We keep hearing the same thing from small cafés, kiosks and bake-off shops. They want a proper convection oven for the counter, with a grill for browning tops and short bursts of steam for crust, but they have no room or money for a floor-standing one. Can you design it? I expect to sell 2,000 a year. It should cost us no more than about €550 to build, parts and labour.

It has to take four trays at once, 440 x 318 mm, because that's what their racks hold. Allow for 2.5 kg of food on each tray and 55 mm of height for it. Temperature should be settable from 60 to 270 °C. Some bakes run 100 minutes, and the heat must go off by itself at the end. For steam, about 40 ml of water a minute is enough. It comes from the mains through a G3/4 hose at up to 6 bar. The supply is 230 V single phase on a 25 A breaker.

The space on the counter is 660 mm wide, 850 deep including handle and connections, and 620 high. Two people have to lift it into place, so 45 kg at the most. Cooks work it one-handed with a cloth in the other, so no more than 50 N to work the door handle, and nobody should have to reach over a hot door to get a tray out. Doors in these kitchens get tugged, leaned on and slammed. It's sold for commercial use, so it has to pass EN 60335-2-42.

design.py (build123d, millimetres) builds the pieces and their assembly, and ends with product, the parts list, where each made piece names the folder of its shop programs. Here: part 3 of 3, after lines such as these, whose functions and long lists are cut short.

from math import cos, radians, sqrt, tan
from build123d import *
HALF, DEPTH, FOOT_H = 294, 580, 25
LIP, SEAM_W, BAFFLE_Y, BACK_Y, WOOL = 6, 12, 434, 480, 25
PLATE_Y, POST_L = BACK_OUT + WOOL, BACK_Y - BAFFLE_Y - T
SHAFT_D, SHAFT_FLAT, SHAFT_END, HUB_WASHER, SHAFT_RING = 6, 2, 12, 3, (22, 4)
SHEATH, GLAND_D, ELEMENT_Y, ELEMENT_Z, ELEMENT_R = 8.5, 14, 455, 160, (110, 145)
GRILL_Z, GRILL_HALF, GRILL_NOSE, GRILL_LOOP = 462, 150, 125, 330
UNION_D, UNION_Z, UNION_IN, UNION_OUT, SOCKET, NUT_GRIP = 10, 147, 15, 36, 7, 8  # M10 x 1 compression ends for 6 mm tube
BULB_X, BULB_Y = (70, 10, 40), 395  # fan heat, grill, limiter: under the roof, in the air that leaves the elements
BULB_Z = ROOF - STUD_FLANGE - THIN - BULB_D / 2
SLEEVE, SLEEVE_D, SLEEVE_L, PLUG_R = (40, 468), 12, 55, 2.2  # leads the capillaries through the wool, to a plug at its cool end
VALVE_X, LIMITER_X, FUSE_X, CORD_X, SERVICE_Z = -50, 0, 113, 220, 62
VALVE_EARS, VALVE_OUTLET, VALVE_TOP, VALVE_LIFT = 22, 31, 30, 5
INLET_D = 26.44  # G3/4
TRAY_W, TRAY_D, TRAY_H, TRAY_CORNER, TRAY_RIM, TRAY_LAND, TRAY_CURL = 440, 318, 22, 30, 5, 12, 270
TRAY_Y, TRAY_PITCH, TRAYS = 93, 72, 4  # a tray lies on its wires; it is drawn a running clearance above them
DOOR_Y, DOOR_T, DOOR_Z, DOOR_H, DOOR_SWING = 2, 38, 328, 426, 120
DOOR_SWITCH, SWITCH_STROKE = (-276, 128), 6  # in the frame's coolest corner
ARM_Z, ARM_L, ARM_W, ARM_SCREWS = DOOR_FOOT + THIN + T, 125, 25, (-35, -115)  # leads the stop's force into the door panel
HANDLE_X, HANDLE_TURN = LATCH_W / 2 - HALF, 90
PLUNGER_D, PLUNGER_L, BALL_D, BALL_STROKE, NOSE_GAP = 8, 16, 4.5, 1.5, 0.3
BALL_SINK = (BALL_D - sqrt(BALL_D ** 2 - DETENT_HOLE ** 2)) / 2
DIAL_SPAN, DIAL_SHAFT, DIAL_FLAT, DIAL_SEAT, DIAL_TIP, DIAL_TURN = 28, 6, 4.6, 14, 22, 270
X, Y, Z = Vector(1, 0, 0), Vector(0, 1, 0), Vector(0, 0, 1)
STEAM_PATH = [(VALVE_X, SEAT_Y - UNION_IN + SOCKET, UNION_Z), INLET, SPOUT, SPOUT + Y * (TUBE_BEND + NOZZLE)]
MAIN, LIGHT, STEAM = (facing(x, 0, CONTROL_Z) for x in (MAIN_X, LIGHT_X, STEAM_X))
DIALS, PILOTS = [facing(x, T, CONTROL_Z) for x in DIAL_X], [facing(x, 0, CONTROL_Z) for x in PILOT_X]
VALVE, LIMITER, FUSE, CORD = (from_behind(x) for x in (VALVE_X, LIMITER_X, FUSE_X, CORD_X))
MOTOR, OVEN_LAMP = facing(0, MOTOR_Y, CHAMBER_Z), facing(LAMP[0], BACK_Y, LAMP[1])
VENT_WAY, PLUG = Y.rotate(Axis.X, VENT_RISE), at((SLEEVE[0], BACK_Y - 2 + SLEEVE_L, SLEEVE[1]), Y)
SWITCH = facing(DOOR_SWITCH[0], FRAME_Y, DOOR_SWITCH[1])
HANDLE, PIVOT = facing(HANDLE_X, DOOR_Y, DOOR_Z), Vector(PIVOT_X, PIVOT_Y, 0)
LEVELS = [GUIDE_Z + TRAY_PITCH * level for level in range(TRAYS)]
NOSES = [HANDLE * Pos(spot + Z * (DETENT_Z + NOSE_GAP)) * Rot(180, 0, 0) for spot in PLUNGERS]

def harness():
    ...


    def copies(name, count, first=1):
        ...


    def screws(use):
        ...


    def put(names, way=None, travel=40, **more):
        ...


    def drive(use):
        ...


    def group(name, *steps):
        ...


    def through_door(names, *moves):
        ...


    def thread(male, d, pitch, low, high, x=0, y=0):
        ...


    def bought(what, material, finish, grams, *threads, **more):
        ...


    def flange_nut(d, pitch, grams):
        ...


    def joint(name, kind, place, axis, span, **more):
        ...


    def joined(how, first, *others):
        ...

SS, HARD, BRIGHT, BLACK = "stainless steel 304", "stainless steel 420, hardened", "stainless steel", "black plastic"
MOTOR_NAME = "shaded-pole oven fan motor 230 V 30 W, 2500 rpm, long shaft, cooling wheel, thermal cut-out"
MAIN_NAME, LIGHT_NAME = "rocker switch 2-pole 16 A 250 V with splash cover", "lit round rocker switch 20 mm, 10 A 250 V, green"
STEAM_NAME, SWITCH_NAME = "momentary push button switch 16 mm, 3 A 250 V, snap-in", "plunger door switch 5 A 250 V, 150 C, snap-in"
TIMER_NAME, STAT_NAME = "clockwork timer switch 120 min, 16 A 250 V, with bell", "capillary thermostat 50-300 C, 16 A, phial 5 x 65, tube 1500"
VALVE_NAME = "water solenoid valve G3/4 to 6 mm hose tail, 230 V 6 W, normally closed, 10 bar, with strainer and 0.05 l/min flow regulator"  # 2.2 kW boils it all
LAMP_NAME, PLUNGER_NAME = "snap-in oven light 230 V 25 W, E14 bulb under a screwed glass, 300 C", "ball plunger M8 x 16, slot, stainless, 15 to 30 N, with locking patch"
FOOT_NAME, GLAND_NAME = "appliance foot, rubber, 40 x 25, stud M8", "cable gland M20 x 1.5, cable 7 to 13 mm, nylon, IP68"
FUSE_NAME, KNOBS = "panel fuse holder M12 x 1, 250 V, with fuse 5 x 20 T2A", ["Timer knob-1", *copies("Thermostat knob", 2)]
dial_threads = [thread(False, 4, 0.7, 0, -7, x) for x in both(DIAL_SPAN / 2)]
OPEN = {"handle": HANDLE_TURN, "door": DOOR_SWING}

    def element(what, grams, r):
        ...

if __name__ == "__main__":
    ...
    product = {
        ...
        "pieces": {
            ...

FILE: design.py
            "Insulation wrap": bought("mineral wool blanket 25 mm, 700 C, foil-faced", "mineral wool", "light grey felt", 1550),
            "Insulation back": bought("mineral wool slab 25 mm, 700 C, foil-faced", "mineral wool", "light grey felt", 310),
            "Wool tie": bought("soft stainless tie wire 1.2 mm", SS, BRIGHT, 16),
            "Sheet screw": bought("truss head thread-forming screw M4 x 8 for sheet from 0.5 mm, draws its own collar, hardened stainless, waxed", HARD, BRIGHT, 1.4, thread(True, 4, -0.7, 0, -8)),
            **{name: {"bought": size, "material": HARD, "finish": BRIGHT} for name, size in {  # harder than the sheet that they clinch into
                "Clinch nut": "CLINCH M4", "Earth stud": "STUD M4x12", "Motor stud": "STUD M4x12", "Gear stud": "STUD M4x12", "Pane stud": "STUD M4x8"}.items()},
            **{name: {"bought": size, "material": SS, "finish": BRIGHT} for name, size in {
                "Post screw": "ISO7380 M5x10", "Dial screw": "ISO7380 M4x6", "Hinge screw": "ISO4762 M5x12", "Strike screw": "ISO7380 M5x12 with locking patch",
                "Cam screw": "ISO7380 M5x10 with locking patch", "Handle screw": "ISO7380 M4x16 with locking patch", "Frame screw": "ISO7380 M4x8 with locking patch",
                "Arm screw": "ISO7380 M6x8 with locking patch", "Element nut": "ISO4035 M14x1.5", "Limiter nut": "ISO4035 M10x1",
                "Bulkhead nut": "ISO4035 M10x1", "E-clip": "DIN6799 10"}.items()},
            **{name: flange_nut(4, 0.7, 1.5) for name in ("Retainer nut", "Motor nut", "Earth nut", "Gear nut", "Phial nut")},
            **{name: flange_nut(8, 1.25, 7) for name in ("Foot nut", "Pivot nut")},
            "Impeller nut": flange_nut(SHAFT_D, 1, 3.3),
            "Impeller washer": bought("turned washer 6.1 x 18 x 3, stainless", SS, BRIGHT, 5),
            "Shaft ring": bought("floating graphite shaft ring 8.1 x 22 x 4, 450 C", "graphite", "dark grey steel", 2.4),
            "Ball plunger": bought(PLUNGER_NAME, "stainless steel 303", BRIGHT, 4.8, thread(True, PLUNGER_D, 1.25, -PLUNGER_L, 0)),
            "Detent ball": bought(PLUNGER_NAME, HARD, BRIGHT, 0.4),
            "Cross pin": bought("hardened dowel pin 5 m6 x 26, ISO 8734, stainless", HARD, BRIGHT, 4),
            "Wave washer": bought("wave spring washer 12 x 18 x 0.2, for 12 mm shaft, 25 N", "spring steel", "bright steel", 0.2, flexible=True),
            "Spindle shim": bought("shim ring 12 x 18 x 1, steel, DIN 988", "steel", "bright steel", 1.1),
            "Knob spring": bought("barbed knob spring for a 6 mm D-shaft, 8 long", "spring steel", "blackened steel", 0.5, flexible=True),
            "Lock washer": bought("spring lock washer M5, DIN 7980, square section, 5.1 x 8.8 x 1.6, stainless", SS, BRIGHT, 0.5),
            "Retainer washer": bought("toothed contact washer M4, 4.1 x 10.2 x 0.9, stainless", SS, BRIGHT, 0.5),
            **{name: bought("weld stud M4 x 8, ISO 13918 PT, stainless", SS, BRIGHT, 0.7, thread(True, 4, 0.7, 2, 8)) for name in ("Retainer stud", "Phial stud")},
            "Cam washer": bought("large washer ISO7093 M5, 15 x 1, stainless", SS, BRIGHT, 1.2),
            "Baffle post": bought("male-female hexagon standoff M5 x 45 + 8, stainless", SS, BRIGHT, 18, thread(True, 5, 0.8, 0, -8), thread(False, 5, 0.8, POST_L - 12, POST_L)),
            "Spacer": bought("hexagon standoff M5 x 25, stainless", SS, BRIGHT, 7, thread(False, 5, 0.8, 0, WOOL)),
            "Rack stud": bought("weld stud M5 x 12, ISO 13918 PT, stainless", SS, BRIGHT, 1.8, thread(True, 5, 0.8, 2, 12)),
            "Thumb nut": bought("flat knurled thumb nut M5, 20 x 5, stainless", SS, BRIGHT, 11, thread(False, 5, 0.8, 0, 5)),
            "Phial clip": bought("unlined P-clip 5 mm, band 10 wide, stainless", SS, BRIGHT, 2),
            "Grommet": bought("slit silicone plug for a 10 mm bore and three capillaries, 250 C", "silicone", "white rubber", 1.2),
            **{name: bought(f"mica sealing washer {size} x 1.5, 600 C", "mica", "light grey plastic", 0.5) for name, size in (("Element washer", "14 x 24"), ("Bulkhead washer", "10 x 18"))},
            "Edge strip": bought("clip-on edge protection strip for 1.5 mm sheet, 70 long, silicone on a sprung core", "silicone", "black rubber", 1.7),
            "Bulkhead union": bought("bulkhead compression union for 6 mm tube, M10 x 1, stainless, 100 bar, 450 C", SS, BRIGHT, 30, thread(True, UNION_D, 1, 5, UNION_IN), thread(True, UNION_D, 1, 0, -UNION_OUT)),
            "Compression nut": bought("compression nut M10 x 1 with ferrule for 6 mm tube, stainless", SS, BRIGHT, 9, thread(False, UNION_D, 1, 0, NUT_GRIP)),
            "Feed hose": bought("braided silicone hose 5 x 9, food grade, 10 bar, 180 C, 48 long", "silicone", "white rubber", 2.5),
            "Hose clamp": bought("stepless ear clamp 8.8 to 10.5, band 5 x 0.5, stainless", SS, BRIGHT, 1),
            "Hinge bush": bought("flanged composite bush 10 x 12 x 7, flange 18", "mild steel strip with sintered bronze and PTFE lining", "tin-plated steel", 2.9),
            "Foot": bought(FOOT_NAME, "rubber", "black rubber", 29),
            "Foot stud": bought(FOOT_NAME, "zinc steel", "zinc steel", 25, thread(True, 8, 1.25, 0, 23)),
            "Fan motor": bought(MOTOR_NAME, "electrical steel", "grey steel", 680),
            "Fan motor rotor": bought(MOTOR_NAME, "steel", "steel", 70, thread(True, SHAFT_D, 1, 39, 47.8)),
            "Inner heating element": element("1100 W, moving air, U 220 x 260", 230, ELEMENT_R[0]),
            "Outer heating element": element("1400 W, moving air, U 290 x 295", 260, ELEMENT_R[1]),
            "Grill element": element("2000 W, grill, M 300 x 355", 400, GRILL_HALF),
            "Oven lamp": bought(LAMP_NAME, SS, BRIGHT, 47),
            "Oven lamp glass": bought(LAMP_NAME, "glass", "clear glass", 28),
            "Sensor phial": bought("stainless phial 5 x 65 on the capillary of its thermostat", SS, BRIGHT, 8),
            "Main switch": bought(MAIN_NAME, "pa66", BLACK, 12),
            "Main rocker": bought(MAIN_NAME, "pc", "dark grey plastic", 4),
            "Main switch cover": bought(MAIN_NAME, "silicone", "clear", 2),
            "Light switch": bought(LIGHT_NAME, "pa66", BLACK, 5),
            "Light rocker": bought(LIGHT_NAME, "pc", "#00a878 plastic", 2),
            "Steam switch": bought(STEAM_NAME, "pa66", BLACK, 6),
            "Steam button": bought(STEAM_NAME, "pa66", BLACK, 1),
            "Pilot lamp": bought("neon indicator lamp 12 mm, 230 V, red, snap-in", "pc", "#c01808 plastic", 4),
            "Timer": bought(TIMER_NAME, "phenolic plastic", "zinc steel", 120, *dial_threads),
            "Timer shaft": bought(TIMER_NAME, "zinc steel", "zinc steel", 6),
            "Thermostat": bought(STAT_NAME, "phenolic plastic", "white plastic", 65, *dial_threads),
            "Thermostat shaft": bought(STAT_NAME, "zinc steel", "zinc steel", 6),
            "Door switch": bought(SWITCH_NAME, "pbt", BLACK, 8),
            "Door switch plunger": bought(SWITCH_NAME, "pbt", BLACK, 1),
            "Limiter": bought("capillary safety thermal cut-out 330 C, 3-pole, 20 A a pole, manual reset", "phenolic plastic", "white plastic", 90, thread(True, 10, 1, 0, 9)),
            "Fuse holder": bought(FUSE_NAME, "phenolic plastic", BLACK, 6, thread(True, 12, 1, 0, -12)),
            "Fuse holder nut": bought("panel nut M12 x 1, 15 across flats, 3 thick", "brass", "nickel", 2, thread(False, 12, 1, 0, 3)),
            "Water valve": bought(VALVE_NAME, "pa66", "white plastic", 110, thread(True, INLET_D, 1.814, 4, 15)),
            "Water valve plunger": bought(VALVE_NAME, SS, BRIGHT, 14),
            "Water union": bought("hose union G3/4 female with washer, tail 10 mm, 10 bar", "pa66", "grey plastic", 8, thread(False, INLET_D, 1.814, 5, 15)),
            "Terminal block": bought("mains terminal block, 2 poles, each with a 4 mm2 screw terminal and seven 6.3 tabs, 450 V, 32 A", "pa66", "white plastic", 45),
            "Contactor": bought("contactor relay 2-pole 25 A, coil 230 V, twin output tabs", "pbt", "grey plastic", 140),
            "Cable gland": bought(GLAND_NAME, "pa6", BLACK, 11, thread(True, 20, 1.5, 0, -9)),
            "Cable gland nut": bought("locknut M20 x 1.5, nylon", "pa6", BLACK, 2, thread(False, 20, 1.5, 0, 6)),
            "Earth terminal": bought("bare ring terminal 2.5 mm2, M4", "copper, tinned", "tin", 1.2),
        },
        "bodies": {
            "frame": ["Base-1"],
            "door": ["Latch upright-1", "Hinge upright-1", "Outer pane-1", "Inner pane-1", "Door panel-1", "Door liner-1", "Handle base-1", "Handle backing-1",
                     "Hinge block-1", "Hinge arm-1", "Stop lug-2",
                     *[copy for name in ("Hinge bush", "Arm screw", "Handle screw", "Wave washer", "Ball plunger", "Long pane seal", "Short pane seal") for copy in copies(name, 2)],
                     *[copy for name in ("Pane retainer", "Glass cap", "Pane stud") for copy in copies(name, 4)],
                     *[copy for name in ("Glass sleeve", "Retainer stud", "Retainer washer", "Retainer nut") for copy in copies(name, 8)],
                     *copies("Frame screw", 4, 4), *copies("Clinch nut", 4, 4), *screws("hinge side"), *screws("liner"), *screws("sill")],
            "handle": ["Handle grip-1", "Spindle-1", "Cross pin-1", "Spindle shim-1", "Detent disc-1", "E-clip-1", "Cam-1", "Cam washer-1", "Cam screw-1"],
            **{f"tray {n}": [f"Tray-{n}"] for n in range(1, TRAYS + 1)},
            **{f"detent {n}": [f"Detent ball-{n}"] for n in (1, 2)},
            "fan": ["Fan motor rotor-1", "Impeller washer-1", "Impeller-1", "Impeller nut-1"],
            "timer": ["Timer shaft-1", "Timer knob-1", "Knob spring-1"],
            "fan heat": ["Thermostat shaft-1", "Thermostat knob-1", "Knob spring-2"],
            "grill heat": ["Thermostat shaft-2", "Thermostat knob-2", "Knob spring-3"],
            "power": ["Main rocker-1"], "lamp": ["Light rocker-1"], "steam": ["Steam button-1"], "valve": ["Water valve plunger-1"], "interlock": ["Door switch plunger-1"],
        },
        "joins": [
            # TIG seams and fillets
            *joined("weld", "Front frame-1", *copies("Chamber half", 2)), ["Frame head-1", "Hinge backing-1", "weld"],
            *joined("weld", "Chamber back-1", "Vent tube-1", "Capillary sleeve-1"), *joined("weld", "Hinge plate-1", "Top pin-1"), *joined("weld", "Hinge upright-1", "Hinge block-1", "Hinge arm-1"),
            *joined("weld", "Pivot backing-1", "Fascia-1", "Stop lug-1"), *joined("weld", "Hinge arm-1", "Stop lug-2"),
            # roller seams, whose corners and ends TIG fills watertight; spot, stud and cross-wire welds
            *joined("weld", "Chamber half-1", "Chamber half-2", "Chamber back-1"), ["Chamber half-2", "Chamber back-1", "weld"],
            *joined("weld", "Frame head-1", "Front frame-1"), *joined("weld", "Chamber back-1", "Element stay-1"),
            *joined("weld", "Chamber half-2", *copies("Grill hook", 2), *copies("Rack stud", 2), *copies("Phial stud", 3)), *joined("weld", "Door liner-1", *copies("Retainer stud", 8)),
            *joined("weld", "Rack frame-1", *copies("Guide wire", 8)), *joined("weld", "Rack frame-2", *copies("Guide wire", 8, 9)),
            # self-clinching studs and nuts; their flush heads and knurls are left out
            *joined("press", "Base-1", *copies("Earth stud", 3), *copies("Gear stud", 4)), *joined("press", "Motor plate-1", "Earth stud-4", *copies("Motor stud", 4)), ["Fascia-1", "Earth stud-5", "press"],
            *joined("press", "Front frame-1", *copies("Clinch nut", 3)), *joined("press", "Latch upright-1", *copies("Clinch nut", 4, 4)), *joined("press", "Door panel-1", *copies("Pane stud", 4)),
            # fits, snaps and clips
            *[[knob, spring, "press"] for knob, spring in zip(KNOBS, copies("Knob spring", 3))],
            *[[shaft, spring, "clamp"] for shaft, spring in zip(["Timer shaft-1", *copies("Thermostat shaft", 2)], copies("Knob spring", 3))],
            ["Hinge arm-1", "Hinge bush-1", "press"], ["Hinge block-1", "Hinge bush-2", "press"], ["Spindle-1", "Cross pin-1", "press"], ["Handle grip-1", "Spindle-1", "overmould"],
            *joined("snap", "Fascia-1", "Main switch-1", "Light switch-1", "Steam switch-1", *copies("Pilot lamp", 2)),
            ["Front frame-1", "Door switch-1", "snap"], ["Chamber back-1", "Oven lamp-1", "snap"], ["Capillary sleeve-1", "Grommet-1", "press"],
            ["Chamber half-2", "Long gasket-1", "press"], ["Chamber half-1", "Long gasket-2", "press"],
            *[[f"Long {strip}-{m}", f"Short {strip}-{n}", "glue"] for strip in ("gasket", "pane seal") for m in (1, 2) for n in (1, 2)],  # mitres, bonded with silicone
            *joined("clamp", "Inner pane-1", *copies("Long pane seal", 2), *copies("Short pane seal", 2)),  # the retainers clamp seal and pane to the liner
            *[[f"Phial clip-{n}", f"Sensor phial-{n}", "clamp"] for n in (1, 2, 3)], *joined("clamp", "Motor plate-1", *copies("Edge strip", 2)),
            ["Steam tube-1", "Compression nut-1", "crimp"], ["Feed pipe-1", "Compression nut-2", "crimp"], *joined("tie", "Insulation wrap-1", *copies("Wool tie", 3)),
            *joined("press", "Feed hose-1", "Feed pipe-1", "Water valve-1"), *joined("crimp", "Feed hose-1", *copies("Hose clamp", 2)),
        ],
        "joints": [
            joint("door", "hinge", PIVOT + Z * DOOR_Z, Z, (0, DOOR_SWING), after={"handle": HANDLE_TURN}, holds_by=["Cam-1", "Strike-1"]),
            joint("handle", "hinge", HANDLE.position, -Y, (0, HANDLE_TURN), on="door", holds_by=["Detent ball-1", "Detent disc-1"]),
            *[joint(f"detent {n}", "slide", place.position, -Y, (NOSE_GAP + BALL_SINK - BALL_STROKE, NOSE_GAP + BALL_SINK), on="door") for n, place in enumerate(NOSES, 1)],
            *[joint(f"tray {n}", "slide", (0, TRAY_Y, z), -Y, (0, TRAY_Y + TRAY_D), after=OPEN, comes_out=True) for n, z in enumerate(LEVELS, 1)],
            joint("fan", "hinge", MOTOR.position, -Y, None),
            *[joint(name, "hinge", place.position, -Y, (0, DIAL_TURN)) for name, place in zip(("timer", "fan heat", "grill heat"), DIALS)],
            joint("power", "hinge", MAIN.position - 5 * Y, -X, (0, 16)),
            joint("lamp", "hinge", LIGHT.position, -X, (0, 20)),
            joint("steam", "slide", STEAM.position, Y, (0, 2.5)),
            joint("valve", "slide", VALVE.position, -Y, (0, VALVE_LIFT)),
            joint("interlock", "slide", SWITCH.position, -Y, (0, SWITCH_STROKE)),
        ],
        "followers": [{"joint": "interlock", "between": ["Door switch plunger-1", "Door liner-1"], "toward": 1},
                      *[{"joint": f"detent {n}", "between": [f"Detent ball-{n}", "Detent disc-1"], "toward": -1} for n in (1, 2)]],
        "stops": [{"joint": "door", "at": DOOR_SWING, "between": ["Stop lug-2", "Stop lug-1"]},
                  *[{"joint": "handle", "at": end, "between": ["Cross pin-1", "Handle base-1"]} for end in (0, HANDLE_TURN)],
                  *[{"joint": f"tray {n}", "at": 0, "between": [f"Tray-{n}", "Baffle-1"]} for n in range(1, TRAYS + 1)]],
        "cables": harness(),
        "order": [
            # the welded shell
            put("Chamber back-1"), put("Element stay-1", -Y), put("Vent tube-1", VENT_WAY), put("Capillary sleeve-1", Y),
            group("roof", put("Chamber half-2"), put(copies("Grill hook", 2), -Z), put(copies("Phial stud", 3), -Z), put("Rack stud-1", X), put("Rack stud-2", -X)),
            put("@roof", -Y), put("Chamber half-1", -Z),
            group("head", put("Frame head-1"), put("Hinge backing-1", Y, 80)), group("frame", put("Front frame-1"), put(copies("Clinch nut", 3), Z), put("@head", Z)), put("@frame", -Y),
            put("Strike-1", -Y), put("Strike backing-1", Y), put(copies("Strike screw", 2), Y), put(["Door switch-1", "Door switch plunger-1"], -Y, 50),
            # heaters, lamp and insulation
            through_door(["Oven lamp-1", "Oven lamp glass-1"], (0, -70, 0), (-20, 0, -100)),
            through_door([*copies("Element washer", 6), "Bulkhead washer-1"]), through_door("Bulkhead union-1"), put("Bulkhead nut-1", Y),
            through_door(["Inner heating element-1", "Outer heating element-1"]), through_door("Grill element-1", (0, -40, 0), (0, 0, -50)),
            put(copies("Element nut", 6), Y), through_door(copies("Baffle post", 4)), put(copies("Spacer", 4), Y), put("Shaft ring-1", Y),
            put("Insulation back-1", Y, 120), put("Insulation wrap-1", Y, DEPTH), put(copies("Wool tie", 3), in_place="tied"),
            # fan, baffle and racks
            group("plate", put("Motor plate-1"), put(["Earth stud-4", *copies("Motor stud", 4)], -Y), put("Edge strip-1", X), put("Edge strip-2", -X),
                  put("Earth terminal-4", Y), put("Earth nut-4", Y)),
            put("@plate", Y, 120), put(copies("Lock washer", 4), Y), put(copies("Post screw", 4), Y), put(["Fan motor-1", "Fan motor rotor-1"], Y, 120), put(copies("Motor nut", 4), Y),
            through_door("Impeller washer-1"), through_door("Impeller-1"), through_door("Impeller nut-1"),
            group("steam", put("Steam tube-1"), put("Compression nut-1", along="Steam tube-1")), through_door("@steam"),
            group("feed", put("Feed pipe-1"), put("Compression nut-2", along="Feed pipe-1"), put("Feed hose-1", -Z), put(copies("Hose clamp", 2), -Z, 60)), put("@feed", Y),
            through_door("Baffle-1", (0, -15, 0), (0, 0, -15)), through_door(copies("Post screw", 4, 5)),
            through_door(copies("Phial clip", 3), (0, 0, -35)),
            *[step for n, inward in ((1, X), (2, -X)) for step in (
                group(f"rack {n}", put(f"Rack frame-{n}"), put(copies("Guide wire", 8, 8 * n - 7), inward)),
                through_door(f"@rack {n}", tuple(20 * inward)), through_door(f"Thumb nut-{n}", tuple(20 * inward)))],
            # fascia and base
            group("stop", put("Pivot backing-1"), put("Stop lug-1", Z)), group("deck", put("Fascia-1"), put("@stop", -Z, 20)),
            group("fascia", put("@deck"), put("Lower pivot-1", Z), put("Pivot nut-1", -Z, 20), put("Earth stud-5", -X), put("Earth terminal-5", X), put("Earth nut-5", X),
                  put(["Main switch-1", "Main rocker-1", "Main switch cover-1"], -Y), put(["Light switch-1", "Light rocker-1"], -Y), put(["Steam switch-1", "Steam button-1"], -Y),
                  put(copies("Pilot lamp", 2), -Y), put(["Timer-1", "Timer shaft-1"], Y, 120), *[put([f"Thermostat-{n}", f"Thermostat shaft-{n}"], Y, 120) for n in (1, 2)],
                  put(copies("Dial screw", 6), -Y), *[step for n, knob in enumerate(KNOBS, 1) for step in (group(f"knob {n}", put(knob), put(f"Knob spring-{n}", Y)), put(f"@knob {n}", -Y))]),
            put("@fascia", -Y, 150), put(copies("Frame screw", 3), -Z, 15),
            group("base", put("Base-1"), put([*copies("Earth stud", 3), *copies("Gear stud", 4)], -Z), put([*copies("Foot", 4), *copies("Foot stud", 4)], -Z), put(copies("Foot nut", 4), Z),
                  put(["Water valve-1", "Water valve plunger-1"], -Y), drive("valve"), put("Water union-1", Y), put("Limiter-1", -Y), put("Limiter nut-1", Y),
                  put(["Cable gland-1", "Fuse holder-1"], Y), put(["Cable gland nut-1", "Fuse holder nut-1"], -Y),
                  put(copies("Earth terminal", 3), Z), put(copies("Earth nut", 3), Z)),
            put("@base", -Z, 120), drive("base"), put(["Terminal block-1", "Contactor-1"], path=[(0, 0, 100), (0, 80, 0)]), put(copies("Gear nut", 4), Z),

            # each phial is threaded in from behind, on its capillary
            *[put(f"Sensor phial-{n}", path=[(0, 42, 0), (SLEEVE[0] - x, 0, SLEEVE[1] - BULB_Z), (0, 200, 0)]) for n, x in enumerate(BULB_X, 1)],
            through_door(copies("Phial nut", 3), (0, 0, -35)), put("Grommet-1", Y),
            group("gasket", put("Long gasket-1"), put(copies("Short gasket", 2), -Z), put("Long gasket-2", -Z)), put("@gasket", -Y), put(copies("Tray", TRAYS), -Y, DEPTH),
            # door
            group("studs", put("Door liner-1"), put(copies("Retainer stud", 8), -Y)),
            group("glass", put("Inner pane-1"), put("Long pane seal-1", Z), put("Long pane seal-2", -Z), put("Short pane seal-1", -X), put("Short pane seal-2", X)),
            group("liner", put("@studs"), put("@glass", -Y), put(copies("Pane retainer", 4), -Y), put(copies("Retainer washer", 8), -Y), put(copies("Retainer nut", 8), -Y)),
            group("handle", put("Spindle-1"), put("Handle grip-1", -Y), put("Cross pin-1", X)),
            group("arm", put("Hinge arm-1"), put("Stop lug-2", -Z)), group("upright", put("Hinge upright-1"), put("Hinge block-1", Y), put("@arm", Y)),
            group("hinge side", put("@upright"), put("Hinge bush-1", -Z), put("Hinge bush-2", Z)),
            group("pane", put("Outer pane-1"), put(copies("Glass sleeve", 4), Y), put(copies("Glass sleeve", 4, 5), -Y)),
            group("backing", put("Handle backing-1"), put([*copies("Ball plunger", 2), *copies("Detent ball", 2)], -Y)),
            group("latch side", put("Latch upright-1"), put(copies("Clinch nut", 4, 4), -X, 10), put("Handle base-1", -Y), put("@backing", Y, 60), put(copies("Handle screw", 2), Y)),
            group("door", put("Door panel-1"), put(copies("Pane stud", 4), Y, 50), put("@hinge side", X, ARM_L), drive("hinge side"), put("@latch side", -X), put(copies("Frame screw", 4, 4), X, 15),
                  put("@pane", -Y), put(copies("Glass cap", 4), -Y), put("@handle", -Y, 90),
                  put("Wave washer-1", Y, 60), put("Wave washer-2", Y, 60), put("Spindle shim-1", Y, 60), put("Detent disc-1", Y, 60), put("E-clip-1", path=[(-12, 0, 12), (0, 50, 0)]),
                  put("@liner", Y), drive("liner"), drive("sill"), put(copies("Arm screw", 2), -Z), put("Cam-1", Y), put("Cam washer-1", Y), put("Cam screw-1", Y)),
            put("@door", path=[(0, 0, 18), (0, -150, 0)]),
            group("hinge", put("Hinge plate-1"), put("Top pin-1", -Z)), put("@hinge", Z), put(copies("Lock washer", 3, 5), Z), put(copies("Hinge screw", 3), Z),
            # covers
            put("Top cover-1", Z, 80), put("Left panel-1", -X), drive("left"), put("Right panel-1", X), drive("right"), put("Rear cover-1", VENT_WAY, 60), drive("rear"),
            put("Counter bracket-1", Y), drive("bracket"),  # on the counter
        ],
        "show": [{"move": {"handle": HANDLE_TURN}, "seconds": 0.5}, {"move": {"door": DOOR_SWING}, "seconds": 1}, {"move": {"tray 3": 200}, "seconds": 0.7},
                 {"move": {"tray 3": 0}, "seconds": 0.6}, {"move": {"door": 0}, "seconds": 0.9}, {"move": {"handle": 0}, "seconds": 0.4},
                 {"move": {"power": 16, "lamp": 20, "timer": 90, "fan heat": 75}, "seconds": 0.8}, {"light": True, "seconds": 0.3},
                 {"move": {"fan": 1440, "steam": 2.5, "valve": VALVE_LIFT}, "seconds": 1.3, "steady": True}],
        "carries": [{"on": [tray], "newtons": 30} for tray in copies("Tray", TRAYS)],

        "spec": {"size": [590, None, 552], "volts": 230, "watts": 4550, "mates": [["Water valve-1", "G3/4"]],
                 "hot": {"Inner heating element-1": 550, "Outer heating element-1": 550, "Grill element-1": 700},
                 "work": [{"drive": "handle", "by": "hand", "out": "handle", "travel": HANDLE_TURN, "newtons": 4000}],  # N mm, to draw the door onto its gasket
                 "loads": [{"joint": "door", "newtons": 100}, {"joint": "handle", "newtons": 150}, {"on": "Handle grip-1", "newtons": 200, "way": (0, -1, 0)}],
                 "flows": [{"of": "water", "bar": 6, "in": (VALVE_X, DEPTH + 26, SERVICE_Z), "out": tuple(Vector(STEAM_PATH[-1]) - 3 * Y), "open": {"valve": VALVE_LIFT}, "shut": {"valve": 0}, "bore": 1.5}]},
    }
